Subject: Boxed capillary thermostat, 0 to 60 °C

Hello,

Our heating and greenhouse installers need a capillary thermostat in a weatherproof box. It switches a pump, boiler or heater by the temperature of a tank or pipe nearby. It must work without electronics or a supply of its own.

The contacts open as the bulb warms and should close again within 5 K. The dial should be true to 3 K, and the 0 °C mark has to work, since many units guard against frost. If the air round the box changes by 10 K, the switching point may shift by 2 K at most.

It switches 16 A at 250 V AC. Wires end in 6.3 × 0.8 mm push-on receptacles, and cables enter through a PG11 gland at each end. Live parts need the standard 3 mm of air to earthed metal. The bulb goes into a pocket of 7 mm bore, 80 mm deep, and we need 750 mm of capillary outside the box.

The box hangs on a wall, sometimes in full sun, and gets hosed down: IP56. Two 5 mm wall screws must be reachable with the box closed. Keep it within 220 mm wide, 100 mm high and 80 mm deep, with glands and knob, and under 300 g.

People force knobs, so the end stops must take 2 N·m. The setting must not creep beside a running pump.

We also want to fit the working unit, without the box, in our control panels. These have two M4 screws at 28 mm centres, and their knobs fit a 6 mm spindle, 4.6 mm over the flat.

We plan 50,000 a year and are aiming at €8 each, ex works.

Kind regards,
Purchasing, controls

The designer's answer:

## What the brief turns into

- The bulb must fit a 7 mm pocket, so it is Ø6 × 66 mm and holds about 1000 mm³ of oil. Thin silicone oil gives about 1.1 mm³ a kelvin.
- A 10 K change at the box may cost 2 K, so the oil outside the bulb must stay below 200 mm³.
- 2 N·m at a stop radius of 16.4 mm is 2000 / 16.4 = 122 N.
- The sensor is estimated to reach 2.4 bar at 60 °C. I rate it for 4 bar. The bulb's wall then carries 0.4 MPa × 2.6 / 0.4 = 2.6 MPa, where soft copper yields at about 30 MPa; the capsule's foil has to be tested.

## Layout choices

| Choice | Taken | Loses, and why |
|---|---|---|
| Capillary bore | 0.3 mm: 0.071 mm² × 1020 mm = 72 mm³ | 0.5 mm: 200 mm³, the whole allowance |
| Capsule | two cups nested, up to 88 mm³ | cups face to face: 222 mm² × 3.1 mm = 690 mm³ |
| Contacts | snap spring | plain lever: 5 K moves the capsule 0.046 mm, so a 0.4 mm gap needs 9:1, and the contacts still part slowly |
| Setting thread | M8 × 0.75: 0.56 mm in 270° | M8 × 1: the 0.55 mm stroke shrinks the scale to 198° |
| Tube entry | slot open to the rim | closed hole: the Ø6 bulb must pass it and 0.9 m of tube be threaded through, too much labour at €8 |
| Box | polycarbonate | die-cast aluminium: 80 cm³ of wall weighs 120 g more, about 370 g in all |

## Half a millimetre of stroke

Bulb, capillary and capsule are one sealed room. The capsule is two corrugated cups of 0.1 mm spring steel, Ø19, welded at the edge of their skirts. Its stud is clamped to the rear frame, so the stroke goes to the pad in front, about 9 µm a kelvin.

For frost duty the cups must not meet before the switch has closed at the 0 mark. The sensor is therefore sealed with the bulb at −10 °C and the cups at rest.

## Making a slow pad switch fast

The snap spring is a 0.2 mm blade. Its strip and its bowed tongue press on two notched lugs of the lever, 11.6 mm apart. The tongue's notch lies 0.15 mm further forward, so its thrust always shuts the switch. The pad pushes the strip forward between the notches; at an estimated 4 to 5 N the strip passes the tongue's line and the free end flips.

That end carries a copper bridge, which breaks the circuit at two contacts, nearly 0.4 mm each. A plastic carrier insulates it and lets it rock, so that it seats on both. The carrier stops on a gap screw, which trims the differential.

## A dial that stays put

The spindle's thread is left-hand, so turning clockwise draws it forward. The lever follows and takes the snap spring away from the pad, and the bulb must get hotter. The lever bends above the contacts, which keeps the bridge seated at every setting. A screw inside the hollow spindle calibrates the unit from the front.

A friction spring takes up the thread's play. Its rate is 79,000 × 1.2⁴ / (8 × 12.8³ × 2) = 4.9 N/mm, and 5.6 mm of compression gives about 27 N.

The end stops are lugs on knob and bezel, so the stop torque bypasses the thread. In a customer's panel those lugs are missing, so a washer on the spindle meets a tab of the front plate 3° beyond each end. That stops light fingers, not a forced knob.

## Keeping the hose out

The lid presses a 3 mm sponge strip to 2.1 mm on the base's rim. O-rings seal spindle, glands and screws. A tapered grommet fills the capillary's slot, and the lid's lip wedges it home. A clamp on the lid takes any pull on the tube.

The switch hangs on the lid by the two M4 screws that the panels also use. Lid, switch and sensor lift off together, which leaves the base free for wiring.

A steel strap carries the box, so no wall screw pierces it. Its right-hand slot lies 96.5 mm from the box's middle, 6 mm past the gland's tip, where a driver reaches it.

## Pieces and processes

At 50,000 a year dies and moulds pay. The €8 aim leaves the spindle as the only turned piece, and the lid screws cut their own thread.

| Pieces | Material | Process and what it asks |
|---|---|---|
| Base, lid | UV-stabilised V0 polycarbonate | injection moulding: 2 mm walls, 1° draft, cored bosses; gland holes drilled |
| Bezel, knob | ABS | injection moulding: knob hollow behind, ribs along the pull |
| Dial | aluminium, 0.8 mm | laser engraving and cutting |
| Front plate, rear frame | steel DC01, 1.2 mm | progressive die, zinc: holes clear of bends |
| Strap | galvanised steel, 1 mm | punched and embossed from coil |
| Stop washer; earth tab; bridge | steel; brass; copper | compound die: flat outlines |
| Terminals | brass, 0.8 mm | progressive die |
| Block | phenolic | moulding, a slide for the terminal slots |
| Carrier | PBT-GF30 V0 | moulding: studs long enough to stake |
| Lever, snap spring | 301 spring steel, 0.6 and 0.2 mm | stamping, coined notches and edges, forming |
| Capsule cups | 301, 0.1 mm | pressing: shallow round waves |
| Pad, stud; bush | 304; steel C10C | cold heading; stud and bush drilled, bush tapped |
| Spindle | brass C360 | turning, then two milled flats |
| Friction spring | spring steel | coiling, closed ends |
| Capillary, bulb | copper | bending, radii of 5.5 mm or more; sawing and swaging |
| Grommet | EPDM | moulding, parted clear of the sealing faces |

Bought: glands, screws, nuts, washers, clinch pillars, clip, knob ring, O-rings, sponge strip, contact and earth rivets, sleeving, filling plug and oil.

## Order of assembly

1. Braze the capillary into the stud, then weld stud, cups and pad, so that the heat of brazing never reaches the foil. Slide on washer, nut, sleeve and grommet, braze on the bulb, fill, plug and leak-test.
2. Stake the terminals into the block, and bridge and snap spring to the carrier. Spring the blade onto the lever.
3. Fit pillars, bush, spindle, screws, friction spring, stop washer and clip to the front plate.
4. Slide the sensor's stud sideways into the rear frame. Stack block, lever and front plate, clamp and stake.
5. Put the lid over the spindle, clamp the capillary, and screw on the bezel.
6. Fit strap and glands to the base, close the box, press on the knob.

## Check against the brief

| Target | Verdict |
|---|---|
| Closes again within 5 K | To be tested; estimate 4.4 K with the present snap spring, which has to change |
| Dial true to 3 K | To be tested; estimate about 2 K off at the ends |
| 0 °C mark works | To be tested; the cold fill is there for it |
| 2 K shift for 10 K of air | To be tested; the oil gives 10 × (72 + 88) / 1000 = 1.6 K |
| 16 A at 250 V | Missed: the contacts have to close harder, and then to be tested for heating and endurance |
| 3 mm of air | Met, 3.4 mm from the terminals' staked corners to front plate and rear frame, which leaves 0.4 mm for play and tolerances. From terminal to lever, 2.8 mm by 2.1 mm is 3.5 mm, as the lever is only 11 mm wide there. At its full 12 mm, and with each terminal 0.5 mm further in, 2.8 mm by 1.1 mm would be 3.0 mm, and any tolerance could undercut it |
| 6.3 × 0.8 tabs, PG11 | Met, tabs drawn to that size and a PG11 gland in each end wall |
| Pocket 7 × 80 mm | Met, Ø6 × 66 mm |
| 750 mm of free capillary | Met, nearly 900 mm |
| IP56, sun | To be tested |
| Wall screws reachable | Met, slots 7 mm wide; the right-hand cable has to be bent aside |
| 220 × 100 × 80 mm | Met, 193 × 87.5 × 71.5 mm |
| 300 g | Met by estimate, about 250 g |
| Stops take 2 N·m | In the box to be tested: about 10 MPa at the lug's root is little for ABS, which yields at about 40 MPa, and half-hard brass, good for about 300 MPa, bears the 122 N × 14.7 mm / 11.9 mm³ = 150 MPa at the spindle's clip groove, but the same side force also bends the thin front plate round the bush. That bending has to be worked out first, and the plate made thicker if it yields. In a panel missed: 2000 / 9.1 = 220 N, 8 mm up the 3 × 1.2 mm tab, gives nearly 1000 MPa. A panel's knob need only fit the spindle, so tab, stop washer and the washer's seat have to be worked out for 2 N·m; a wider tab leaves the washer's lug less room |
| No creep | To be tested |
| Panel fit | Met: M4 at 28 mm, 6 mm spindle, 4.6 mm over the flat |
| €8 | Not costed, which has to be done before release; served by stamped, moulded and headed pieces, the open slot and self-tapping screws |

Weak spots, all still open:

- While the unit regulates, the pad rests on the blade, and each contact closes with an estimated 0.1 N or less. This makes the 16 A test the most important one. So light a contact can overheat or weld, so snap spring and lever have to be laid out for more closing force; that may cost differential, of which 0.6 K is left.
- The differential depends on the tongue's length to a tenth of a millimetre; the gap screw has to trim that, and trials with the shortest and longest tongues have to show that it can do so within 5 K.
- The sponge is squeezed 30%, the most I want to ask of it. It is glued in, so it is no service part, and the IP56 test has to include aged strips.

## Light contacts and a soft panel stop

The model that follows still has both. The contacts hold up every unit's release, the stop only that of units for panels.

design.py (build123d, millimetres) builds the pieces and their assembly, and ends with product, the parts list, where each made piece names the folder of its shop programs. Its other words: bodies: what moves as one, the first standing still; joins: how the copies of a body hold; joints: a tree, each at 0 in the pose drawn; holds_by: the pair that keeps a setting, or hand, or load; flexible: thin and springy; stops: copies that meet at the end of a range; followers: pushed along until they touch; springs: their two ends; order: each copy with the way it comes from, and how far; show: about six seconds of the product at work; stands: false if it is held, hung or bolted down; mounted: what a wall, door or bench holds; set: formed after fitting; along: threaded on before the wire is fixed; flexes: a piece that bends as the hinge; in_place: wound, tied or threaded where it sits; yearly: how many are made in a year; spec: the ratings, loads, sizes and flows of such a product; turn: leaves its place by turning. Part 1 of 2:

FILE: design.py
"""Boxed capillary thermostat, 0 to 60 C, 16 A at 250 V. It stands with the dial at 60 C and the bulb at -10 C, so the contacts are shut.
Most pieces have z toward the front of the box."""
from math import atan, cos, degrees, radians, tan

from build123d import *


# Box: z = 0 on the lid's face
IN_W, IN_H, IN_D, IN_R, WALL, DRAFT = 120, 80, 50, 5, 2, 1
SLOPE = tan(radians(DRAFT))
BACK_Z, RIM_Z = -IN_D - 2 * WALL, -9.5
PLAY, SKIRT, SKIRT_Z, STEP_Z, STEP_DRAFT = 0.25, 1.5, -11.5, -5.5, 8
LID_OUT = WALL + PLAY + SKIRT
LID_H = IN_H + 2 * LID_OUT
WELL_X, WELL_Y, WELL_D, PANEL_R = 55, 34.5, 7.5, 4.7
WELLS = [(sx * WELL_X, sy * WELL_Y) for sx in (-1, 1) for sy in (-1, 1)]
WELL_Z, BOSS_Z, BOSS_D, COLUMN_Z, CORE_DRAFT = -11.5, -14.5, 7.4, -25.5, 0.6
GASKET_H, GROOVE_Z, LIP_Z = 3, -7.4, -11  # soft sponge, squeezed 30%, so that the lid doesn't bow between its screws
RING_CORD, RING_GAP = 1, 0.8  # O-rings at the lid screws and glands are squeezed 20%
FIX_CORD, FIX_SQUEEZE = 1.5, 0.22  # those at the module screws are thicker, since both lid and bezel set their gap
LABEL_AT, LABEL, BADGE_D = (-38, 31), (21, 6, 1.5), 10
KNOB_X = 29.5
FIX_Y, PILLAR_D, PILLAR_L, PILLAR_Z, SPIGOT_D = 14, 7.1, 12, -4, 7.4
FIXINGS = [(0, -FIX_Y), (0, FIX_Y)]
SEAL_D, SEAL_DEPTH = 9.2, 2.5  # seat of the 6 x 2 O-ring
GLAND_Y, GLAND_Z, GLAND_HOLE = 15.5, -32, 19
PG11, PG_PITCH, GLAND_AF, GLAND_TAIL, CAP_Z, CAP_L, MOUTH = 18.6, 1.41, 22, 8, 12.5, 16, 10.5  # PG11, DIN 40430
HEX_H, CAP_GRIP, CAP_TURN, RUBBER_Z, RUBBER_D, FINGER_Z = 5, 11, 15, 18, 13.6, 25
EXIT_Z, TUBE_HOLE = -20, 1.3
SLOT_W, SLOT_MOUTH, SQUEEZE = 3, 4.6, 0.25  # the capillary's slot runs to the rim, so that the sealed sensor goes in whole
HOLD_X, HOLD_Y, HOLD_D, HOLD_RIB, HOLD_BED = -53.5, 2.3, 6.2, (8, 2.1), 0.3  # the capillary's clamp, on the lid
STRAP_L, STRAP_W, STRAP_T, STRAP_X, STRAP_Y = 183, 17, 1, 11.5, 8.5  # its right end reaches past the gland, so that a driver gets at the screw
STRAP_PITCH, STRAP_HOLE, STRAP_SLOT, STRAP_SQUARE = 18.9, 7, 8.5, 6
DIMPLE_D, DIMPLE_H, DIMPLE_HOLE, STRAP_BOSS = 7, 2.5, 3.2, 14  # they sink the screw heads
DIMPLES = [-45, 45]
LID_PILOT, SMALL_PILOT = 3, 2.5  # 0.85 of the 3.5 and 2.9 screws, as polycarbonate needs
SLOTS, ROUNDS, SQUARES = [[k * STRAP_PITCH for k in row] for row in ((-4.5, 4.5), (-0.5, 0.5), (-4, 0, 4))]

# Controls
BEZEL_D, BEZEL_BORE, BEZEL_SIDE, BEZEL_H, BEZEL_FLOOR = 51, 44.5, 5, 6, 2.5
SPIGOT_H = BEZEL_FLOOR - FIX_CORD * (1 - FIX_SQUEEZE)
KNOB_D, KNOB_H, KNOB_FOOT, RIB_Z, RIBS = 43, 16.5, 4.2, 8.5, 100
HUB_D, GRIP_L, SLIT_W, HUB_RING = 10, 6, 1.2, (10.6, 9.6, 3.5)
DIAL_D, DIAL_T, SWEEP, MARK = 38.5, 0.8, 270, 0.3
DOT_R, DOT_D, TICK_W, TICK_LENGTHS = 16.4, 1.5, 0.4, (2.3, 4, 4, 2.3)
KNOB_LUG_Z, BEZEL_LUG_Z, END_LUG_R, END_LUG_T = 7, 11, 16.4, 3  # the end stops, which take the hand's 2 N m
END_LUG_ARC = (360 - SWEEP) / 2
MARKS = [(90 + SWEEP * k / 30, k % 5) for k in range(31)]  # one for every 2 K, a dot at each fifth

# Switch: z = 0 behind the front plate, x from the spindle toward the terminals
PLATE_T, PLATE_W, PLATE_X0, PLATE_X1, EAR = 1.2, 22, -16, 42, 8
MODULE_Z = PILLAR_Z - PILLAR_L
FRAME_Z, FRAME_X, TENON_Y, TENON_W = -16, -12, 7, 3
CLAMP_X, PEGS, PEG_D = 37.5, [(34, -3.6), (34, 3.6)], 2
BUSH_D, BUSH_SHANK, BUSH_L, GAP_NUT = 11, 10, 8, (4.2, 3, 4)
STOP_X, STOP_W, STOP_Z, STOP_SPARE, WASHER_Z, WASHER_R, LUG_R = -8.5, 3, 11, 0.5, 9.1, 7, 9.8
COIL_D, COIL_WIRE, COIL_L, COIL_FREE = 14, 1.2, WASHER_Z - PLATE_T, 13.5  # its 28 N take up the thread's play and keep the setting
STEM_D, FLAT, FLAT_L = 6, 1.6, 10  # standard 6 mm control spindle, 4.6 over the flat
THREAD_D, LEAD, SPINDLE_Z = 8, 0.75, -2.6  # M8 x 0.75, left hand, greased
SEAT_D, SEAT_FLAT, CLIP_D, CLIP_W = 6.8, 3, 5, 0.75  # groove for DIN 6799 5
THREAD_L, SPINDLE_L = WASHER_Z - SPINDLE_Z, KNOB_H - DIAL_T - WALL - MODULE_Z - SPINDLE_Z
TRIM_D, TRIM_BORE, TRIM_DEPTH, TRIM_L, GAP_SCREW_L = 2.5, 2.05, 9, 8, 10
LEVER_T, LEVER_W, LEVER_Z, LEVER_BENDS, LEVER_R, NOSE_X = 0.6, 12, -3.7, (31, 15), 2.4, 1.5
LUG_W, LUG_LEAN, LUG_TIP, NOTCH, NOTCH_ANGLE, KNIFE_ANGLE = 6.5, 15, 2, 0.15, 110, 70
SPRING_T, SPRING_W, SPRING_Z, SPRING_X0, SPRING_X1 = 0.2, 10.5, -8.3, -8.8, 22.3
FLANGE_X0, FLANGE_X1, FLANGE_H, FLANGE_R, RELIEF_R = -0.8, 21.3, 1.6, 0.8, 0.8
SEAT_X, SEAT_RISE, TONGUE_X, TONGUE_W, TONGUE_BOW = 5.8, 0.15, 18, 8, 0.65
ARM_FREE, LUG_FREE, BOW_FREE, ROOT_FREE = 2, 5, 9, 1.5  # degrees by which the bends of lever and tongue stand off when free
STUD_D, STUD_HOLE, SPRING_STUDS = 1.5, 1.6, [(20.2, -2.8), (20.2, 2.8)]
CONTACT_X, CONTACT_Y, CONTACT_D, CONTACT_H, GAP = 27.5, 4, 3, 0.6, 0.4
CARRIER_T, BRIDGE_W, BRIDGE_L, BRIDGE_PLAY, BRIDGE_RELIEF = 2, 4, 12, 0.05, 0.5
TAB_T, TAB_W, TAB_L, TAB_HOLE, TAB_DETENT = 0.8, 6.3, 8, 1.65, 4.5  # 6.3 x 0.8 tabs, IEC 61210
TAB_Y, TAB_Z, SHANK_W, STAKE = 8, -8, 8, 0.6  # 3.4 mm of air or more to earthed metal
FOOT_Z = SPRING_Z - TAB_T - 2 * CONTACT_H
BLOCK_X0, BLOCK_X1, END_WALL, FLOOR_Z = 12, 35.5, 3, -14
EARTH_L, EARTH_Z, EARTH_RIVETS = 40, -6, (-4, 4)

# Sensor. The bulb holds 1000 mm3 of thin silicone oil, which gives 1.1 mm3 a kelvin. The capsule rises 0.55 mm in 60 K,
# at 2.4 bar, and the spindle travels 0.56. The differential is 0.04 mm at the pad, or 4.4 K.
# It is sealed with the bulb at -10 C and the cups at rest, so that they stay apart and the switch still shuts with the dial at 0
CAPSULE_D, FOIL, WAVE, WAVE_R, CUP_DEPTH, CUP_ANGLE = 19, 0.1, 0.3, (2.5, 4, 5.5, 7, 8.4), 2, 55
NECK_H, NIPPLE_L, SQUARE_W, SQUARE_H, PAD_H = 3, 7, 5, 1, 3.6
CUP_Z = FRAME_Z + NECK_H + FOIL / 2
DIAPHRAGM_Z = CUP_Z + FOIL / cos(radians(CUP_ANGLE))  # the cups nest, skirt on skirt, with a film of oil between them
PAD_Z = DIAPHRAGM_Z + FOIL / 2
TUBE_D, TUBE_BORE = 1.2, 0.3
RUN_Z, RISE_X, RUN_R, SLEEVE = -46, -43, 6, (2.5, 1.5)  # sleeved, it runs behind the switch and comes forward between the two wires
BULB_D, BULB_WALL, BULB_L, BULB_TIP, BULB_ANGLE = 6, 0.4, 66, (-67.5, 3, 3), -29.5
TIP_D, TIP_L, BODY_FROM, BODY_TO, SOCKET_D, SOCKET_L = 3.8, 9.5, 14, 56, 3, 7
FILL_D, PLUG_L = 2.3, 2  # the tail is the filling tube

BOX = Location((0, 0, LID_H / 2), (90, 0, 0))
DIAL = BOX * Pos(KNOB_X, 0, 0)
MODULE = DIAL * Pos(0, 0, MODULE_Z) * Rot(0, 0, 180)
BULB = Pos(BULB_TIP) * Rot(0, 0, BULB_ANGLE) * Rot(0, 90, 0)


def at(frame, x, y, z):
    return tuple((frame * Pos(x, y, z)).position)


# The capillary's corners in the product, each with its bend radius
ROUTE = [
    (*at(MODULE, 0, 0, CUP_Z - 1), 0), *[(*at(BOX, x, 0, z), RUN_R) for x, z in ((KNOB_X, RUN_Z), (RISE_X, RUN_Z), (RISE_X, EXIT_Z))],
    (*at(BOX, -63.9, 0, EXIT_Z), 5.5),  # it leaves the wall square, on the least radius that the tube bears
    (-84, -8, 23.5, 38), (-79, -47, 14.5, 46),
    (-47, -74, 16, 23), (-14, -58, 18.5, 26), (-17, -10, 17.5, 19), (-51, -25, 15.5, 42), (-78, -50, 9, 25),
    (-37, -93, 6.5, 19), (-17, -54, 13, 34), (-18, -20, 15.5, 23), (-70, -21, 13.5, 23), (-64, -61, 6, 31),
    (-42, -88, 4, 19), (-3, -40, 14, 29), (-47, -8, 12.5, 16), (-65, -41, 8, 51),
    (-60, -81, 0, 19), (-29, -73, 4.5, 21), (-2, -40, 12, 34), (-38, -2, 10, 18), (-65, -31, 10.5, 58),
    (-74, -78, 0.5, 17), (-28, -75, 1, 43), (*at(BULB, 0, 0, BULB_L + 9.5), 7), (*at(BULB, 0, 0, BULB_L - SOCKET_L), 0)]


def outline(corners):
    """A face from corners (x, y) or (x, y, radius)."""
    with BuildSketch() as sketch:
        Polygon(*[c[:2] for c in corners], align=None)
        for x, y, radius in [c for c in corners if len(c) > 2 and c[2]]:
            fillet(sketch.vertices().sort_by_distance((x, y, 0))[0], radius)
    return sketch.sketch


def both_sides(half):
    return half + [(c[0], -c[1], *c[2:]) for c in reversed(half)]


def turned(*corners):
    """A round body about z, from corners (r, z) or (r, z, radius)."""
    with BuildPart() as body:
        with BuildSketch(Plane.XZ):
            add(outline(corners))
        revolve(axis=Axis.Z)
    return body.part


def tub(out, z0, z1, draft=DRAFT, radius=0):
    """The box's inside outline, grown by out at z0, drafted from there to z1, and rounded there."""
    with BuildPart() as body:
        with BuildSketch(Plane.XY.offset(z0)):
            RectangleRounded(IN_W + 2 * out, IN_H + 2 * out, IN_R + out)
        extrude(amount=z1 - z0, taper=draft)
        if radius:
            fillet(body.edges().group_by(Axis.Z)[-1 if z1 > z0 else 0], radius)
    return body.part


def post(d, z0, z1, draft=DRAFT, radius=0):
    """A boss or cored hole, d across at z0 and drafted from there to z1."""
    return turned((0, z0), (d / 2, z0), (d / 2 - abs(z1 - z0) * tan(radians(draft)), z1, radius), (0, z1))


def bent(line, t, width):
    """Bent strip, centred on y, from the corners (x, z, inner radius) of its middle line."""
    with BuildPart() as body:
        with BuildSketch(Plane.XZ):
            with BuildLine():
                FilletPolyline(*[c[:2] for c in line], radius=[c[2] + t / 2 for c in line[1:-1]])
            trace(line_width=t)
        extrude(amount=width / 2, both=True)
    return body.part


def wedge(x, z, angles, width):
    """A small prism, centred on y, that opens from its edge at x, z between two angles."""
    with BuildPart() as body:
        with BuildSketch(Plane.XZ), Locations((x, z)):
            Polygon((0, 0), *[Vector(0.8, 0).rotate(Axis.Z, angle) for angle in angles], align=None)
        extrude(amount=width / 2, both=True)
    return body.part


def column(x, y, inner, out, z0, z1, draft):
    """A corner column: it reaches inner from the screw toward the box's middle, and out beyond the box's inside."""
    sx, sy = x / WELL_X, y / WELL_Y
    with BuildPart() as body:
        for z, less in ((z0, 0), (z1, abs(z1 - z0) * tan(radians(draft)))):
            x0, y0, x1, y1 = x - (inner - less) * sx, y - (inner - less) * sy, (IN_W / 2 + out - less) * sx, (IN_H / 2 + out - less) * sy
            with BuildSketch(Plane.XY.offset(z)):
                add(outline([(x0, y0, inner - less - 1.5), (x1, y0, 1 - less), (x1, y1, IN_R + out - less), (x0, y1, 1 - less)]))
        loft(ruled=True)
    return body.part


def make_base(drilled=True):
    floor = BACK_Z + WALL
    with BuildPart() as base:
        add(tub(WALL, RIM_Z, BACK_Z, radius=1.2))
        add(tub(0, RIM_Z, floor, radius=0.8), mode=Mode.SUBTRACT)
        # corner columns, cored from behind, carry the ribbed screw bosses
        for x, y in WELLS:
            sx, sy = x / WELL_X, y / WELL_Y
            add(column(x, y, BOSS_D / 2 + 1.2, 0.6, COLUMN_Z, floor, -CORE_DRAFT))
            add(column(x, y, BOSS_D / 2 - 0.3, -0.7, BACK_Z, COLUMN_Z - WALL, CORE_DRAFT), mode=Mode.SUBTRACT)
            for rib in ((x + 4 * sx, y, 3.4, 1.4), (x, y + 4.3 * sy, 1.4, 4)):
                with BuildSketch(Plane.XY.offset(COLUMN_Z)), Locations(rib[:2]):
                    Rectangle(*rib[2:])
                extrude(amount=BOSS_Z - 1 - COLUMN_Z, taper=CORE_DRAFT)
        with Locations(WELLS):
            add(post(BOSS_D, COLUMN_Z, BOSS_Z, CORE_DRAFT))
            add(post(LID_PILOT, BOSS_Z, COLUMN_Z, CORE_DRAFT), mode=Mode.SUBTRACT)
        # blind bosses for the strap
        with Locations([(x, STRAP_Y, BACK_Z) for x in DIMPLES]):
            r = DIMPLE_D / 2 + 0.2
            add(turned((0, WALL), (r + DIMPLE_H + 0.8, WALL), (r + 0.8, DIMPLE_H + WALL), (3.2, DIMPLE_H + WALL), (3, STRAP_BOSS), (0, STRAP_BOSS)))
            add(turned((0, 0), (r + DIMPLE_H, 0), (r, DIMPLE_H), (SMALL_PILOT / 2, DIMPLE_H), (SMALL_PILOT / 2 - 0.1, STRAP_BOSS - WALL), (0, STRAP_BOSS - WALL)), mode=Mode.SUBTRACT)
        add(EXIT * exit_slot(), mode=Mode.SUBTRACT)
        if drilled:
            with Locations(GLANDS):
                Cylinder(GLAND_HOLE / 2, 3 * WALL, mode=Mode.SUBTRACT)
    return base.part


def on_wall(side, y, z):
    """A place on the outside of an end wall, z square to it."""
    return Pos(side * (IN_W / 2 + WALL - (RIM_Z - z) * SLOPE), y, z) * Rot(0, side * (90 + DRAFT), 0)


GLANDS = [on_wall(side, side * GLAND_Y, GLAND_Z) for side in (-1, 1)]
EXIT = on_wall(-1, 0, EXIT_Z)


def exit_slot(grow=0, past=1):
    """The tapered slot, x from the capillary toward the rim; it reaches past the rim and both faces of the wall."""
    with BuildPart() as slot:
        with BuildSketch(Plane.XY.offset(past)):
            add(outline(both_sides([(RIM_Z - EXIT_Z + past, SLOT_MOUTH / 2 + grow), (-SLOT_W / 2 - grow, SLOT_W / 2 + grow, 1.2 + grow)])))
        extrude(amount=-WALL - 2 * past)
    return slot.part


def make_grommet():  # flush with the wall; the lid's lip wedges its flange home, and it lifts out with the lid
    with BuildPart() as grommet:
        add(exit_slot(SQUEEZE, 0))
        with BuildSketch(Plane.XY.offset(-WALL)):
            add(outline(both_sides([(LIP_Z - EXIT_Z + SQUEEZE, SLOT_W + 0.5, 0.5), (-SLOT_W, SLOT_W + 0.5, 1.5)])))
        extrude(amount=-WALL)
        Cylinder(TUBE_D / 2 - 0.1, 5 * WALL, mode=Mode.SUBTRACT)
    return grommet.part


def make_lid():
    with BuildPart() as lid:
        add(tub(LID_OUT, SKIRT_Z, STEP_Z, radius=1.8))
        with BuildSketch():
            RectangleRounded(2 * (WELL_X + PANEL_R), 2 * (WELL_Y + PANEL_R), PANEL_R)
        extrude(amount=STEP_Z, taper=-STEP_DRAFT)
        fillet(lid.edges().group_by(Axis.Z)[-1], 0.8)
        fillet(lid.faces().filter_by(Plane.XY).sort_by(Axis.Z)[1].inner_wires()[0].edges(), 1)
        # the gasket's groove lies between the skirt and an inner lip
        add(tub(WALL + PLAY, SKIRT_Z, GROOVE_Z), mode=Mode.SUBTRACT)
        add(tub(-PLAY, GROOVE_Z, LIP_Z))
        add(tub(-PLAY - SKIRT, LIP_Z, -WALL, 3, 0.8), mode=Mode.SUBTRACT)
        with Locations(WELLS):
            add(post(WELL_D + 1.8, -1.5, BOSS_Z, CORE_DRAFT))
            add(post(WELL_D, 0, WELL_Z), mode=Mode.SUBTRACT)
            add(post(3.8, WELL_Z, BOSS_Z, 0), mode=Mode.SUBTRACT)
            add(post(5.8, BOSS_Z, BOSS_Z + RING_GAP, 0), mode=Mode.SUBTRACT)  # 0.2 under the O-ring's outside, which so stays in
        # seat of the spindle's O-ring; bosses for the switch, whose spigots key the bezel and carry the screws' O-rings
        with Locations((KNOB_X, 0)):
            add(post(SEAL_D + 3.4, -WALL, -SEAL_DEPTH - 1.5))
            add(post(SEAL_D, 0, -SEAL_DEPTH, 0), mode=Mode.SUBTRACT)
            add(post(STEM_D + 0.4, 0, -2 * WALL, 0), mode=Mode.SUBTRACT)
        with Locations((KNOB_X, -FIX_Y), (KNOB_X, FIX_Y)):
            add(post(PILLAR_D + 0.7, -WALL, PILLAR_Z))
            add(post(SPIGOT_D, 0, SPIGOT_H))
            add(post(4.4, SPIGOT_H, PILLAR_Z, CORE_DRAFT), mode=Mode.SUBTRACT)
        # a screw and washer, with a heel opposite, press the capillary into a grooved rib, which also backs the grommet
        bed = EXIT_Z + TUBE_D / 2 - HOLD_BED
        for x, z in ((HOLD_X - 0.5, bed), (HOLD_X - 1.5, LIP_Z)):
            with BuildSketch(Plane.XY.offset(-WALL)), Locations((x, 0)):
                Rectangle(*HOLD_RIB)
            extrude(amount=z + WALL, taper=CORE_DRAFT)
        with Locations((HOLD_X, HOLD_Y)):
            add(post(HOLD_D, -WALL, bed, CORE_DRAFT))
            add(post(SMALL_PILOT, bed, -WALL, CORE_DRAFT), mode=Mode.SUBTRACT)
        with Locations((HOLD_X, HOLD_Y + 2, bed)):
            Box(2.6, 1, TUBE_D - HOLD_BED, align=(Align.CENTER, Align.CENTER, Align.MAX))
        with Locations((HOLD_X, 0, EXIT_Z)):
            Cylinder(TUBE_D / 2, 2 * HOLD_RIB[0], rotation=(0, 90, 0), mode=Mode.SUBTRACT)
        with BuildSketch():
            Circle(BADGE_D / 2)
            with Locations(LABEL_AT):
                RectangleRounded(*LABEL)
        extrude(amount=-0.3, mode=Mode.SUBTRACT)
    return lid.part


def make_gasket():
    with BuildPart() as gasket:
        with BuildSketch():
            for out, mode in ((WALL + PLAY, Mode.ADD), (-PLAY, Mode.SUBTRACT)):
                RectangleRounded(IN_W + 2 * out, IN_H + 2 * out, IN_R + out, mode=mode)
        extrude(amount=-GASKET_H)
    return gasket.part


def make_strap():
    r, h = DIMPLE_D / 2, DIMPLE_H
    with BuildPart() as strap:
        with BuildSketch():
            Rectangle(STRAP_L, STRAP_W)
            with Locations([(x, 0) for x in SLOTS]):
                SlotOverall(STRAP_SLOT, STRAP_HOLE, mode=Mode.SUBTRACT)
            with Locations([(x, 0) for x in ROUNDS]):
                Circle(STRAP_HOLE / 2, mode=Mode.SUBTRACT)
            with Locations([(x, 0) for x in SQUARES]):
                RectangleRounded(STRAP_SQUARE, STRAP_SQUARE, 0.8, mode=Mode.SUBTRACT)
        extrude(amount=-STRAP_T)
        with Locations([(x - STRAP_X, 0) for x in DIMPLES]):
            add(turned((0, 0), (r + h, 0), (r, h), (0, h)))
            add(turned((0, -STRAP_T), (r + h, -STRAP_T), (r, h - STRAP_T), (0, h - STRAP_T)), mode=Mode.SUBTRACT)
            Cylinder(DIMPLE_HOLE / 2, 3 * h, mode=Mode.SUBTRACT)
    return strap.part


def end_lug(angle, z0, z1):
    """A curved stop under the knob, centred on angle and drafted from z0 to z1"""
    arc = END_LUG_ARC + degrees(abs(z1 - z0) * SLOPE / END_LUG_R)  # the draft takes this off again
    with BuildPart() as lug:
        with BuildSketch(Plane.XY.offset(z0)):
            Polygon((0, 0), *[Vector(KNOB_D, 0).rotate(Axis.Z, angle + side * arc / 2) for side in (-1, 1)], align=None)
            Circle(END_LUG_R + END_LUG_T / 2, mode=Mode.INTERSECT)
            Circle(END_LUG_R - END_LUG_T / 2, mode=Mode.SUBTRACT)
        extrude(amount=z1 - z0, taper=DRAFT)
    return lug.part

def make_bezel():
    r, bore = BEZEL_D / 2, BEZEL_BORE / 2
    with BuildPart() as bezel:
        add(turned((STEM_D / 2 + 0.3, 0), (r, 0), (r - 0.15, BEZEL_SIDE, 0.4), (bore, BEZEL_H, 0.3), (bore - 0.2, BEZEL_FLOOR, 0.5), (STEM_D / 2 + 0.3, BEZEL_FLOOR)))
        with Locations(FIXINGS):
            Cylinder(SPIGOT_D / 2 + 0.1, 3 * BEZEL_FLOOR, mode=Mode.SUBTRACT)
        add(end_lug(180, BEZEL_FLOOR, BEZEL_LUG_Z))
        with BuildSketch(Plane.YZ.offset(bore - 1)):  # the index, a V groove behind the knob
            Polygon((0, BEZEL_SIDE - 0.2), (0.9, BEZEL_H + 0.1), (-0.9, BEZEL_H + 0.1), align=None)
        extrude(amount=5, mode=Mode.SUBTRACT)
    return bezel.part

def make_knob():
    r, top = KNOB_D / 2, KNOB_H - DIAL_T - WALL
    with BuildPart() as knob:
        for z, tip in ((RIB_Z, r + 0.1), (KNOB_H, r - 0.1)):
            with BuildSketch(Plane.XY.offset(z)):
                Polygon(*[Vector(tip - depth, 0).rotate(Axis.Z, 360 * (k + part) / RIBS) for k in range(RIBS) for part, depth in ((0, 0), (0.3, 0), (0.65, 0.35))], align=None)
        loft(ruled=True)
        add(turned((DIAL_D / 2 + 0.6, KNOB_H), (r + 1, KNOB_H), (r + 1, KNOB_H - 2.2)), mode=Mode.SUBTRACT)
        add(post(KNOB_D - 1, RIB_Z, KNOB_FOOT))
        add(post(DIAL_D + 0.2, KNOB_H, KNOB_H - DIAL_T, 0), mode=Mode.SUBTRACT)
        # hollow behind, with a slit hub that a steel ring closes on the spindle and its flat
        add(turned((HUB_D / 2 - 0.2, KNOB_FOOT), (r - 2.3, KNOB_FOOT), (r - 2.5, top, 0.8), (HUB_D / 2, top, 0.8)), mode=Mode.SUBTRACT)
        with BuildSketch(Plane.XY.offset(top - GRIP_L)) as bore:
            Circle(STEM_D / 2 - 0.04)
            split(bisect_by=Plane.XZ.offset(0.04 - FLAT))
        extrude(amount=GRIP_L, mode=Mode.SUBTRACT)
        extrude(bore.sketch, KNOB_FOOT + GRIP_L - top, taper=-CORE_DRAFT, mode=Mode.SUBTRACT)
        with BuildSketch(Plane.XY.offset(KNOB_FOOT)):
            Rectangle(HUB_D + 2, SLIT_W)
        extrude(amount=top - KNOB_FOOT, taper=CORE_DRAFT, mode=Mode.SUBTRACT)
        add(end_lug(END_LUG_ARC, top, KNOB_LUG_Z))
    return knob.part


def make_dial():
    with BuildPart() as dial:
        add(post(DIAL_D, 0, DIAL_T, 0))
        with BuildSketch(Plane.XY.offset(DIAL_T)):
            for angle, k in MARKS:
                with PolarLocations(DIAL_D / 2 - TICK_LENGTHS[k - 1] / 2 if k else DOT_R, 1, angle):
                    if k:
                        Rectangle(TICK_LENGTHS[k - 1], TICK_W)
                    else:
                        Circle(DOT_D / 2)
        extrude(amount=-MARK, mode=Mode.SUBTRACT)
    return dial.part


# The switch and the capsule lie inside the box
def plate_outline(end):
    side, root = PLATE_W / 2, STOP_X + PLATE_T + 0.8
    return both_sides([(PLATE_X1, side, 2), (EAR, side, 1.5), (EAR, FIX_Y + EAR, 6), (-EAR, FIX_Y + EAR, 6), (-EAR, side, 1.5), (PLATE_X0, side, 1.5),
                       (PLATE_X0, STOP_W, 0.6), (root, STOP_W, 0.7), (root, STOP_W / 2, 0.7), (end, STOP_W / 2)])


STOP_LINE = [(STOP_X + PLATE_T + 0.5, PLATE_T / 2), (STOP_X - PLATE_T / 2, PLATE_T / 2, PLATE_T), (STOP_X - PLATE_T / 2, STOP_Z)]
CLAMP_HOLES = [(CLAMP_X, 0, 3.2), *[(x, y, PEG_D + 0.2) for x, y in PEGS]]
PLATE_HOLES = [(0, 0, BUSH_SHANK + 0.1), *[(x, y, PILLAR_D) for x, y in FIXINGS], (CONTACT_X, 0, GAP_NUT[0]), *CLAMP_HOLES]
FRAME_HOLE, STUD_SLOT = CLAMP_HOLES[0], (SQUARE_W + 0.2, PLATE_W, 0.6)  # the slot is open to one side, for the finished sensor
STUD_SLOT_Y = (PLATE_W - STUD_SLOT[0]) / 2
MORTISES = [(FRAME_X - PLATE_T / 2, y, PLATE_T + 0.2, TENON_W + 0.2) for y in (-TENON_Y, TENON_Y)]


def make_front_plate():
    with BuildPart() as plate:
        with BuildSketch():
            add(outline(plate_outline(STOP_X + PLATE_T)))
            for x, y, d in PLATE_HOLES:
                with Locations((x, y)):
                    Circle(d / 2, mode=Mode.SUBTRACT)
            for x, y, w, h in MORTISES:
                with Locations((x, y)):
                    Rectangle(w, h, mode=Mode.SUBTRACT)
        extrude(amount=PLATE_T)
        add(bent(STOP_LINE, PLATE_T, STOP_W))
    return plate.part


def bush_profile(riveted):
    """The bush's outside from its front to its tail, whose rim is rolled over behind the plate."""
    body, shank, mouth = BUSH_D / 2, BUSH_SHANK / 2, THREAD_D / 2 + 0.2
    tail = [(shank, 0), (body + 0.2, 0), (body + 0.2, -0.6), (mouth, -0.6)] if riveted else [(shank, -1.2), (mouth, -1.2)]
    return [(body - 0.3, BUSH_L), (body, BUSH_L - 0.3), (body, PLATE_T), (shank, PLATE_T), *tail, (mouth, 0)]


def make_bush(riveted=True):
    return turned((THREAD_D / 2, BUSH_L), *bush_profile(riveted), (THREAD_D / 2, 0))


FRAME_LINE = [(PLATE_X1, FRAME_Z - PLATE_T / 2), (FRAME_X - PLATE_T / 2, FRAME_Z - PLATE_T / 2, PLATE_T), (FRAME_X - PLATE_T / 2, 0)]
TENON_L, RIVET_HOLE = PLATE_T + 1.2, 2.1


def make_rear_frame(staked=True):
    with BuildPart() as frame:
        add(bent(FRAME_LINE, PLATE_T, PLATE_W))
        fillet(frame.edges().filter_by(Axis.Z).group_by(Axis.X)[-1], 2)
        with BuildSketch(Plane.YZ.offset(FRAME_X)), Locations((-TENON_Y, 0), (TENON_Y, 0)):
            Rectangle(TENON_W, PLATE_T if staked else TENON_L, align=(Align.CENTER, Align.MIN))
        extrude(amount=-PLATE_T)
        if staked:
            with Locations([(x, y, PLATE_T + 0.4) for x, y, _, _ in MORTISES]):
                Box(PLATE_T, 1.5 * TENON_W, 0.8)
        with BuildSketch(Plane.YZ.offset(FRAME_X)), Locations([(y, EARTH_Z) for y in EARTH_RIVETS]):
            Circle(RIVET_HOLE / 2)
        extrude(amount=-PLATE_T, mode=Mode.SUBTRACT)
        with BuildSketch(Plane.XY.offset(FRAME_Z)):
            with Locations(FRAME_HOLE[:2]):
                Circle(FRAME_HOLE[2] / 2)
            with Locations((0, STUD_SLOT_Y)):
                RectangleRounded(*STUD_SLOT)
        extrude(amount=-PLATE_T, mode=Mode.SUBTRACT)
    return frame.part


EARTH_OUTLINE = both_sides([(EARTH_L / 2, TAB_W / 2 - 1), (EARTH_L / 2 - 1, TAB_W / 2), (1 - EARTH_L / 2, TAB_W / 2), (-EARTH_L / 2, TAB_W / 2 - 1)])
EARTH_HOLES = [*[(x, 0, RIVET_HOLE) for x in EARTH_RIVETS], *[(s * (EARTH_L / 2 - TAB_DETENT), 0, TAB_HOLE) for s in (-1, 1)]]


def make_earth_tab():
    with BuildPart() as tab:
        with BuildSketch():
            add(outline(EARTH_OUTLINE))
            for x, y, d in EARTH_HOLES:
                with Locations((x, y)):
                    Circle(d / 2, mode=Mode.SUBTRACT)
        extrude(amount=TAB_T)
    return tab.part


def make_block():
    side = PLATE_W / 2
    with BuildPart() as block:
        with BuildSketch(Plane.XY.offset(-LEVER_T)):
            add(outline(both_sides([(CLAMP_X + 3.6, 3.6, 3.2), (BLOCK_X1, 3.6, 0.8), (BLOCK_X1, side, 1), (BLOCK_X0, side)])))
        extrude(amount=FRAME_Z + LEVER_T, taper=DRAFT)
        with BuildSketch(Plane.XY.offset(-LEVER_T)):
            add(outline(both_sides([(BLOCK_X1 - END_WALL, side - WALL, 0.4), (0, side - WALL)])))
        extrude(amount=FLOOR_Z + LEVER_T, taper=DRAFT, mode=Mode.SUBTRACT)
        with Locations(PEGS):
            add(post(PEG_D, -LEVER_T, PLATE_T - 0.2, 0))
        with Locations((CLAMP_X, 0)):
            add(post(3.5, -LEVER_T, FRAME_Z, CORE_DRAFT), mode=Mode.SUBTRACT)
        with Locations((BLOCK_X1 - END_WALL / 2, -TAB_Y, TAB_Z), (BLOCK_X1 - END_WALL / 2, TAB_Y, TAB_Z)):
            Box(END_WALL + 1, TAB_T + 0.2, SHANK_W + 0.2, mode=Mode.SUBTRACT)
    return block.part


def wall_x(z, inside=False):
    """The block's drafted end wall at height z."""
    return BLOCK_X1 - END_WALL * inside + (z + LEVER_T) * SLOPE


FOOT_W, FOOT_TIP, TAB_END = 5, 2.2, BLOCK_X1 + 1.7 + TAB_L
FOOT_LINE = [(0, FLOOR_Z), (0, FOOT_Z - TAB_T / 2, TAB_T), (CONTACT_Y - FOOT_TIP - TAB_Y, FOOT_Z - TAB_T / 2)]


def blade_outline(foot_end, staked):
    """A terminal seen from the side: shoulders inside the wall, the shank's corners staked outside it, then the tab."""
    lo, hi, x0, x1 = TAB_Z - SHANK_W / 2, TAB_Z + SHANK_W / 2, CONTACT_X - FOOT_W / 2, CONTACT_X + FOOT_W / 2
    root, edges = TAB_END - TAB_L - 0.9 * staked, []
    for z, way in ((lo, -1), (hi, 1)):
        lug = [(wall_x(z), z), (wall_x(z), z + STAKE * way), (root, z + STAKE * way)] if staked else [(root, z)]
        edges.append([(wall_x(z, True), z), *lug, (root, TAB_Z + way * TAB_W / 2), (TAB_END - 1, TAB_Z + way * TAB_W / 2), (TAB_END, TAB_Z + way * (TAB_W / 2 - 1))])
    return [(x0, FLOOR_Z), (wall_x(FLOOR_Z, True), FLOOR_Z), *edges[0], *edges[1][::-1], (wall_x(hi, True), hi + 0.5), (x1 + 0.9, hi + 0.5),
            (x1 + 0.9, lo - 0.4, 0.4), (x1, lo - 0.4, 0.4), (x1, foot_end), (x0, foot_end)]


def make_terminal(side, staked=True):
    with BuildPart() as terminal:
        with BuildSketch(Plane.XZ):
            add(outline(blade_outline(FOOT_Z - 2 * TAB_T, staked)))
            with Locations((TAB_END - TAB_DETENT, TAB_Z)):
                Circle(TAB_HOLE / 2, mode=Mode.SUBTRACT)
        extrude(amount=TAB_T / 2, both=True)
        with Locations(Pos(CONTACT_X, 0) * Rot(0, 0, 90 * side)):
            add(bent(FOOT_LINE, TAB_T, FOOT_W))
        with Locations((CONTACT_X, side * (CONTACT_Y - TAB_Y), FOOT_Z)):
            Cylinder(STUD_HOLE / 2, 3 * TAB_T, mode=Mode.SUBTRACT)
    return terminal.part


BRIDGE_HOLES = [(0, y) for y in (-CONTACT_Y, 0, CONTACT_Y)]


def make_bridge():
    with BuildPart() as bridge:
        with BuildSketch():
            RectangleRounded(BRIDGE_W, BRIDGE_L, 0.8)
            with Locations(BRIDGE_HOLES):
                Circle(STUD_HOLE / 2, mode=Mode.SUBTRACT)
        extrude(amount=-TAB_T)
    return bridge.part


def make_carrier(staked=True):
    x0, x1, rib, edge = TONGUE_X + 0.6, CONTACT_X + 2.5, SPRING_X1 + 0.7, CONTACT_X - BRIDGE_W / 2 - 0.1
    with BuildPart() as carrier:
        with BuildSketch(Plane.XZ):  # the rib parts spring and bridge, and its step keeps the bridge square
            Polygon((x0, CARRIER_T), (x0, 0), (rib, 0), (rib + 0.1, -2.5), (rib + 1.1, -2.5), (rib + 1.2, -TAB_T), (edge, -TAB_T), (edge, 0), (x1, 0), (x1, CARRIER_T), align=None)
        extrude(amount=BRIDGE_L / 2 + 0.5, both=True)
        for side, align in ((1, Align.MIN), (-1, Align.MAX)):
            with Locations((rib, side * SPRING_W / 2)):  # room for the spring's flanges
                Box(rib, BRIDGE_L, 3 * CARRIER_T, align=(Align.MAX, align, Align.CENTER), mode=Mode.SUBTRACT)
            with Locations((edge, side * STUD_HOLE / 2)):  # the bridge rocks on a ridge, and so seats on both contacts
                Box(2 * BRIDGE_W, BRIDGE_L, BRIDGE_RELIEF, align=(Align.MIN, align, Align.MIN), mode=Mode.SUBTRACT)
        for x, y, grip in [*[(x, y, SPRING_T) for x, y in SPRING_STUDS], (CONTACT_X, 0, TAB_T + BRIDGE_PLAY)]:
            with Locations((x, y)):
                add(post(STUD_D, 0, -grip - (0 if staked else 0.75 * 1.75**2), 0))
                if staked:
                    add(post(1.75 * STUD_D, -grip, -grip - 0.75, 0))
    return carrier.part


def lug_line(side, seat_z):
    """A lug of the lever. It leans inward, so that an edge of the snap spring rides up its tip and drops into the notch."""
    lean, z = radians(LUG_LEAN), LEVER_Z - LEVER_T / 2
    x = SEAT_X - (LEVER_T / 2 - NOTCH) / cos(lean)
    return [(0, z), (side * (x + (z - seat_z) * tan(lean)), z, LEVER_R), (side * (x - LUG_TIP * tan(lean)), seat_z - LUG_TIP)]


STRIP_Z = SPRING_Z - SPRING_T / 2
SEATS = [(-1, STRIP_Z), (1, STRIP_Z + SEAT_RISE)]  # the strip's and the tongue's, which lies further forward, so that its thrust always shuts the switch
ARM_LINE = [(PLATE_X1, -LEVER_T / 2), (LEVER_BENDS[0], -LEVER_T / 2, 3), (LEVER_BENDS[1], LEVER_Z - LEVER_T / 2, 3), (-NOSE_X, LEVER_Z - LEVER_T / 2)]
LUG_LINES = [lug_line(*seat) for seat in SEATS]
# Windows: from x, to x, width, corner radius. The second makes the lever bend above the contacts
LUG_WINDOW, FLEX_WINDOW = (NOSE_X, SEAT_X + 6.4, LUG_W + 1.6, 0.3), (CONTACT_X - 5, CONTACT_X + 4.5, 6, 1.5)
WAIST_X, WAIST_W = 22, 11  # from here to its clamped end the lever is narrower, for 3.5 mm of air to the terminals


def make_lever():  # its lugs spring 0.5 mm together, and so keep the tongue's thrust even
    with BuildPart() as lever:
        add(bent(ARM_LINE, LEVER_T, LEVER_W))
        with BuildSketch():
            for x0, x1, w, radius in (LUG_WINDOW, FLEX_WINDOW):
                with Locations(((x0 + x1) / 2, 0)):
                    RectangleRounded(x1 - x0, w, radius)
            with Locations([(WAIST_X + PLATE_X1 / 2, side * (WAIST_W / 2 + 1)) for side in (-1, 1)]):
                RectangleRounded(PLATE_X1, 2, 0.4)
            for x, y, d in CLAMP_HOLES:
                with Locations((x, y)):
                    Circle(d / 2)
        extrude(amount=2 * LEVER_Z, mode=Mode.SUBTRACT)
        for line in LUG_LINES:
            add(bent(line, LEVER_T, LUG_W))
        for side, z in SEATS:  # coined V notches
            out = 90 - side * (90 + LUG_LEAN)
            add(wedge(side * SEAT_X, z, (out - NOTCH_ANGLE / 2, out + NOTCH_ANGLE / 2), LUG_W), mode=Mode.SUBTRACT)
    return lever.part


# The tongue thrusts with 55 N. With the pad clear, it holds the bridge down with 1.4 N, and draws it back from the gap screw with 0.8 N.
# The pad's 4 to 5 N lift the strip past the tongue's line and the blade snaps open; at 2 to 3 N it snaps shut.
# The flanges keep the blade stiff, so that it snaps as one. It is drawn straight, as it stands at that point
TONGUE_LINE = [(TONGUE_X + 0.5, STRIP_Z), (TONGUE_X - 0.6, STRIP_Z, 2), (11.9, STRIP_Z - TONGUE_BOW, 10), (SEAT_X, STRIP_Z + SEAT_RISE)]
TONGUE_SLOPE = degrees(atan((TONGUE_BOW + SEAT_RISE) / (TONGUE_LINE[2][0] - SEAT_X)))
FLANGE_Y = (SPRING_W + SPRING_T) / 2 + FLANGE_R
FLANGE_LINE = [(SPRING_W / 2 - 0.3, -SPRING_T / 2), (FLANGE_Y, -SPRING_T / 2, FLANGE_R), (FLANGE_Y, FLANGE_H)]
SPRING_WINDOWS = [(-SEAT_X, 1.6 - SEAT_X, LUG_W + 0.4), (SEAT_X - 1.6, TONGUE_X, TONGUE_W + 1.2)]
SPRING_OUTLINE = both_sides([(SPRING_X1, SPRING_W / 2, 0.5), (SPRING_X0, SPRING_W / 2, 1)])
RELIEFS = [(FLANGE_X0 - RELIEF_R, side * SPRING_W / 2) for side in (-1, 1)]  # the flanges start past the pad, each at a round relief


def make_snap_spring():
    with BuildPart() as spring:
        with BuildSketch():
            add(outline(SPRING_OUTLINE))
            for x0, x1, w in SPRING_WINDOWS:
                with Locations(((x0 + x1) / 2, 0)):
                    RectangleRounded(x1 - x0, w, 0.2, mode=Mode.SUBTRACT)
            with Locations(SPRING_STUDS):
                Circle(STUD_HOLE / 2, mode=Mode.SUBTRACT)
            with Locations(RELIEFS):
                Circle(RELIEF_R, mode=Mode.SUBTRACT)
        extrude(amount=-SPRING_T)
        with Locations((0, 0, -SPRING_Z)):
            add(bent(TONGUE_LINE, SPRING_T, TONGUE_W))
        with Locations(((FLANGE_X0 + FLANGE_X1) / 2, 0)), PolarLocations(0, 2, 90):
            add(bent(FLANGE_LINE, SPRING_T, FLANGE_X1 - FLANGE_X0))
        for (side, z), along, width in zip(SEATS, (180, -TONGUE_SLOPE), (LUG_W + 0.4, TONGUE_W)):  # coined knife edges
            for face in (-1, 1):
                add(wedge(side * SEAT_X, z - SPRING_Z, (along + face * KNIFE_ANGLE / 2, along + face * 120), width), mode=Mode.SUBTRACT)
    return spring.part


GROOVE_AT = THREAD_L + PLATE_T


def make_spindle():
    r, big, seat, clip, top = STEM_D / 2, THREAD_D / 2, SEAT_D / 2, CLIP_D / 2, SPINDLE_L
    with BuildPart() as spindle:
        add(turned((TRIM_D / 2, 0), (big - 0.5, 0), (big, 0.5), (big, THREAD_L), (seat, THREAD_L), (seat, GROOVE_AT), (clip, GROOVE_AT), (clip, GROOVE_AT + CLIP_W),
                   (r, GROOVE_AT + CLIP_W), (r, top - 0.4), (r - 0.4, top), (TRIM_BORE / 2, top), (TRIM_BORE / 2, TRIM_DEPTH), (TRIM_D / 2, TRIM_DEPTH)))
        for flat, z0, z1 in ((FLAT, top - FLAT_L, top), (SEAT_FLAT, THREAD_L, GROOVE_AT)):
            with Locations((0, flat, z0)):
                Box(THREAD_D, r, z1 - z0, align=(Align.CENTER, Align.MIN, Align.MIN), mode=Mode.SUBTRACT)
    return spindle.part


def make_stop_washer():  # it stops the spindle while the knob is off, 3 degrees beyond each of the knob's own stops
    with BuildPart() as washer:
        with BuildSketch():
            Circle(LUG_R)
            with Locations((-STOP_W / 2 - STOP_SPARE, -STOP_W / 2 - STOP_SPARE)):
                Rectangle(LUG_R, LUG_R, align=Align.MAX, mode=Mode.INTERSECT)
            Circle(WASHER_R)
        extrude(amount=PLATE_T)
        with BuildSketch():
            Circle(SEAT_D / 2 + 0.03)
            split(bisect_by=Plane.XZ.offset(-SEAT_FLAT - 0.03))
        extrude(amount=PLATE_T, mode=Mode.SUBTRACT)
    return washer.part


# The middle line of a capsule cup: flat middle, two waves, conical skirt. The skirts are welded at their edge, far from where the foil bends
CUP_LINE = [(0, 0), *[(r, WAVE * (k % 2), 2) for k, r in enumerate(WAVE_R[:-1])], (WAVE_R[-1], 0, 0.8), (WAVE_R[-1] + CUP_DEPTH / tan(radians(CUP_ANGLE)), CUP_DEPTH)]


def foil(line, t):
    """A round shell, from the corners (r, z, radius) of its middle line."""
    with BuildPart() as shell:
        with BuildSketch(Plane.XZ):
            with BuildLine():
                FilletPolyline(*[c[:2] for c in line], radius=[c[2] for c in line[1:-1]])
            trace(line_width=t)
        revolve(axis=Axis.Z)
    return shell.part


def make_cup(hole=0):  # the two cups are alike
    with BuildPart() as cup:
        add(foil(CUP_LINE, FOIL))
        Cylinder(CAPSULE_D / 2, 3 * CUP_DEPTH, mode=Mode.INTERSECT)
        if hole:
            Cylinder(hole / 2, 1, mode=Mode.SUBTRACT)
    return cup.part


PAD_PROFILE = [(0, PAD_H), (0.4, PAD_H), (1.25, PAD_H - 0.4), (1.25, 1.2), (2.1, 1), (2.1, 0), (0, 0)]
STUD_HEAD, STUD_THREAD_Z = [(2.25, NECK_H), (2.25, 1.8), (4, 1.5), (4, 0)], -SQUARE_H - 0.8


def make_pad():  # its bevelled tip bears on the snap spring between the two seats
    return turned(*PAD_PROFILE)


def make_stud():  # its square neck lies in the frame's slot, and holds it while the nut is tightened
    with BuildPart() as stud:
        add(turned((0, NECK_H), *STUD_HEAD, (2.25, 0), (2.25, STUD_THREAD_Z), (2.5, STUD_THREAD_Z), (2.5, 0.4 - NIPPLE_L), (2.1, -NIPPLE_L), (0, -NIPPLE_L)))
        with BuildSketch():
            RectangleRounded(SQUARE_W, SQUARE_W, 0.6)
        extrude(amount=-SQUARE_H)
        Cylinder(TUBE_HOLE / 2, 3 * NIPPLE_L, mode=Mode.SUBTRACT)
    return stud.part


def piped(corners, d, bore):
    """A tube along corners (x, y, z, radius), which starts out toward the back."""
    with BuildPart() as tube:
        with BuildLine() as route:
            FilletPolyline(*[c[:3] for c in corners], radius=[c[3] for c in corners[1:-1]])
        with BuildSketch(Plane(corners[0][:3], z_dir=(0, 1, 0))):
            Circle(d / 2)
            Circle(bore / 2, mode=Mode.SUBTRACT)
        sweep(path=route.line)
    return tube.part


def make_capillary():
    return piped(ROUTE, TUBE_D, TUBE_BORE)


# Swaging thickens the bulb's necks
BULB_ROOM = [(TUBE_HOLE / 2, BULB_L - SOCKET_L), (BULB_D / 2 - BULB_WALL, BODY_TO), (BULB_D / 2 - BULB_WALL, BODY_FROM), (FILL_D / 2, TIP_L)]

def make_bulb():
    r, tip, socket, hole = BULB_D / 2, TIP_D / 2, SOCKET_D / 2, TUBE_HOLE / 2
    outside = [(tip, 0, 0.5), (tip, TIP_L), (r, BODY_FROM), (r, BODY_TO), (socket, BULB_L - SOCKET_L), (socket, BULB_L - 2), (hole + 0.25, BULB_L)]
    return turned((FILL_D / 2, 0), *outside, (hole, BULB_L), *BULB_ROOM)

# Bought parts
def make_gland_body():
    r, root, seat = PG11 / 2, PG11 / 2 - 0.7, RUBBER_D / 2
    crests = [(radius, 7.5 + PG_PITCH * (k + part)) for k in range(4) for radius, part in ((root, 0), (r, 0.4), (r, 0.6))]  # the thread as rings
    with BuildPart() as body:
        add(turned((6, -GLAND_TAIL), (r, -GLAND_TAIL), (r, HEX_H), (root, HEX_H), *crests, (r, 20), (seat + 1, 20), (seat + 1, FINGER_Z),
                   (seat, FINGER_Z), (seat, RUBBER_Z), (6, RUBBER_Z)))
        with BuildSketch():
            RegularPolygon(GLAND_AF / 2, 6, major_radius=False, rotation=30)
            fillet(vertices(), 0.8)
            Circle(6, mode=Mode.SUBTRACT)
        extrude(amount=HEX_H)
        add(make_ring(PG11 + 2.6, PG11, RING_GAP), mode=Mode.SUBTRACT)  # groove of the O-ring
        with Locations((0, 0, FINGER_Z - 2)), PolarLocations(seat + 0.5, 12):  # clamping fingers
            Box(2, 0.6, 4, mode=Mode.SUBTRACT)
    return body.part


def make_cap_nut():
    with BuildPart() as cap:
        with BuildSketch():
            RegularPolygon(GLAND_AF / 2, 6, major_radius=False)
            Circle(12.5, mode=Mode.INTERSECT)
            for angle in range(-15, 16, 6):
                with PolarLocations(GLAND_AF / 2 / cos(radians(30 - abs(angle))) + 0.1, 6, angle):
                    Circle(0.45, mode=Mode.SUBTRACT)
        extrude(amount=CAP_GRIP)
        add(turned((0, 0), (13, 0), (13, CAP_GRIP - 2.2), (10.5, CAP_GRIP), (0, CAP_GRIP)), mode=Mode.INTERSECT)
        add(turned((0, CAP_GRIP), (10.5, CAP_GRIP), (10.5, CAP_L, 4.5), (0, CAP_L)))
        add(turned((0, 0), (PG11 / 2, 0), (PG11 / 2, CAP_GRIP), (6.3, 14), (MOUTH / 2, 14), (MOUTH / 2, CAP_L), (0, CAP_L)), mode=Mode.SUBTRACT)
    return cap.part


def make_nut(d, flats, h):
    with BuildPart() as nut:
        with BuildSketch():
            RegularPolygon(flats / 2, 6, major_radius=False)
            Circle(d / 2, mode=Mode.SUBTRACT)
        extrude(amount=h)
    return nut.part


def make_lock_nut():
    with BuildPart() as nut:
        add(make_nut(3, 5.5, 2.4))
        add(turned((1.5, 2.4), (2.6, 2.4), (2.6, 4, 0.6), (1.5, 4)))
    return nut.part


def make_ring(outer, bore, h):
    return turned((bore / 2, 0), (outer / 2, 0), (outer / 2, h), (bore / 2, h))


def make_o_ring(bore, cord=RING_CORD):
    return Torus((bore + cord) / 2, cord / 2)


def make_pan_screw(d, length, head, high, pointed=False):
    tip = [(0.1 * d, -length), (d / 2, 0.8 * d - length)] if pointed else [(0.38 * d, -length), (d / 2, 0.12 * d - length)]
    with BuildPart() as screw:
        add(turned((0, -length), *tip, (d / 2, 0), (head / 2, 0), (head / 2, high, 0.55 * high), (0, high)))
        with Locations((0, 0, high)), PolarLocations(0, 2, 0, 180):
            Box(0.5 * head, 0.2 * d, high, mode=Mode.SUBTRACT)
    return screw.part


def make_collar_screw():  # ISO 7380-2 M4 x 12: the collar covers the O-ring and bears on the bezel round it
    with BuildPart() as screw:
        add(turned((0, -12), (1.5, -12), (2, -11.5), (2, 0), (4.7, 0), (4.7, 0.8), (3.6, 0.8), (2.4, 2.2, 1.5), (0, 2.2)))
        with BuildSketch(Plane.XY.offset(2.2)):
            RegularPolygon(1.25, 6, major_radius=False)
        extrude(amount=-1.3, mode=Mode.SUBTRACT)
    return screw.part


def make_set_screw(d, length):
    with BuildPart() as screw:
        add(turned((0, -length), (0.38 * d, -length), (d / 2, 0.12 * d - length), (d / 2, 0), (0, 0)))
        with BuildSketch():
            RegularPolygon(d / 4, 6, major_radius=False)
        extrude(amount=-2, mode=Mode.SUBTRACT)
    return screw.part


def make_rivet():
    return turned((0, 1.2), (1.75, 1.2, 1.1), (1.75, 0), (1, 0), (1, -2), (1.75, -2), (1.75, -3.2, 1.1), (0, -3.2))


def make_contact():  # as riveted
    r, head, tail = STUD_D / 2, CONTACT_D / 2, 0.75 * STUD_D
    return turned((0, CONTACT_H), (0.6, CONTACT_H), (head, 0.7 * CONTACT_H), (head, 0), (r, 0), (r, -TAB_T), (tail, -TAB_T), (tail, -TAB_T - 0.3), (0, -TAB_T - 0.3))


def make_sleeve():  # from the stud to the clamp
    return piped([at(MODULE, 0, 0, FRAME_Z - NIPPLE_L), *ROUTE[1:4], at(BOX, HOLD_X + HOLD_RIB[0] / 2, 0, EXIT_Z)], *SLEEVE)


def make_oil():  # only what is in the bulb
    return turned((0, BULB_L - SOCKET_L), *BULB_ROOM, (FILL_D / 2, PLUG_L), (0, PLUG_L))


def make_clip():
    with BuildPart() as clip:
        add(make_ring(11, CLIP_D, 0.7))
        with Locations((4, 0)):
            Box(8, 4.1, 2, mode=Mode.SUBTRACT)
    return clip.part


if __name__ == "__main__":
    lid_screw, strap_screw = make_pan_screw(3.5, 13, 6.6, 2.9, True), make_pan_screw(2.9, 9.5, 5.5, 2.4, True)
    module_screw, contact, rivet = make_collar_screw(), make_contact(), make_rivet()
    gland, cap, rubber, locknut = make_gland_body(), make_cap_nut(), make_ring(RUBBER_D, MOUTH, 7.5), make_nut(PG11, 24, HEX_H)
    screw_ring, gland_ring, pillar = make_o_ring(4), make_o_ring(19), make_ring(PILLAR_D, 4, PILLAR_L)
    SPINDLE, EARTH = MODULE * Pos(0, 0, SPINDLE_Z), MODULE * Pos(FRAME_X - PLATE_T, 0, EARTH_Z) * Rot(0, -90, 0) * Rot(0, 0, 90)
    HOLD = BOX * Pos(HOLD_X, HOLD_Y, EXIT_Z - TUBE_D / 2) * Rot(180, 0, 0)
    assembly = Compound(children=[
        BOX * make_base(),  # Base-1
        BOX * make_lid(),  # Lid-1
        BOX * Pos(0, 0, GROOVE_Z) * make_gasket(),  # Gasket-1
        *[BOX * Pos(x, y, WELL_Z) * lid_screw for x, y in WELLS],  # Lid screw
        *[BOX * Pos(x, y, BOSS_Z + RING_GAP / 2) * screw_ring for x, y in WELLS],  # Lid screw seal
        BOX * Pos(STRAP_X, STRAP_Y, BACK_Z) * make_strap(),  # Strap-1
        *[BOX * Pos(x, STRAP_Y, BACK_Z + DIMPLE_H - STRAP_T) * Rot(180, 0, 0) * strap_screw for x in DIMPLES],  # Strap screw
        *[BOX * place * gland for place in GLANDS],  # Gland body
        *[BOX * place * Pos(0, 0, RING_GAP / 2) * gland_ring for place in GLANDS],  # Gland seal
        *[BOX * place * Pos(0, 0, CAP_Z) * Rot(0, 0, CAP_TURN) * cap for place in GLANDS],  # Cap nut
        *[BOX * place * Pos(0, 0, RUBBER_Z) * rubber for place in GLANDS],  # Cable seal
        *[BOX * place * Pos(0, 0, -WALL - HEX_H) * locknut for place in GLANDS],  # Locknut
        DIAL * make_bezel(),  # Bezel-1
        *[DIAL * Pos(x, y, BEZEL_FLOOR) * module_screw for x, y in FIXINGS],  # Module screw
        *[DIAL * Pos(x, y, (SPIGOT_H + BEZEL_FLOOR) / 2) * make_o_ring(4, FIX_CORD) for x, y in FIXINGS],  # Module screw seal
        DIAL * Pos(0, 0, -SEAL_DEPTH / 2) * make_o_ring(STEM_D, 2),  # Spindle seal-1
        DIAL * Rot(0, 0, 180) * make_knob(),  # Knob-1
        DIAL * Pos(0, 0, KNOB_FOOT) * make_ring(*HUB_RING),  # Knob ring-1
        DIAL * Pos(0, 0, KNOB_H - DIAL_T) * make_dial(),  # Dial-1
        MODULE * make_front_plate(),  # Front plate-1
        MODULE * make_bush(),  # Bush-1
        *[DIAL * Pos(x, y, MODULE_Z) * pillar for x, y in FIXINGS],  # Pillar
        MODULE * Pos(CONTACT_X, 0) * make_ring(*GAP_NUT),  # Gap nut-1
        MODULE * make_rear_frame(),  # Rear frame-1
        EARTH * make_earth_tab(),  # Earth tab-1
        *[EARTH * Pos(x, 0, TAB_T) * rivet for x in EARTH_RIVETS],  # Earth rivet
        MODULE * make_block(),  # Block-1
        MODULE * Pos(CLAMP_X, 0, PLATE_T) * make_pan_screw(3, 25, 5.6, 2.4),  # Clamp screw-1
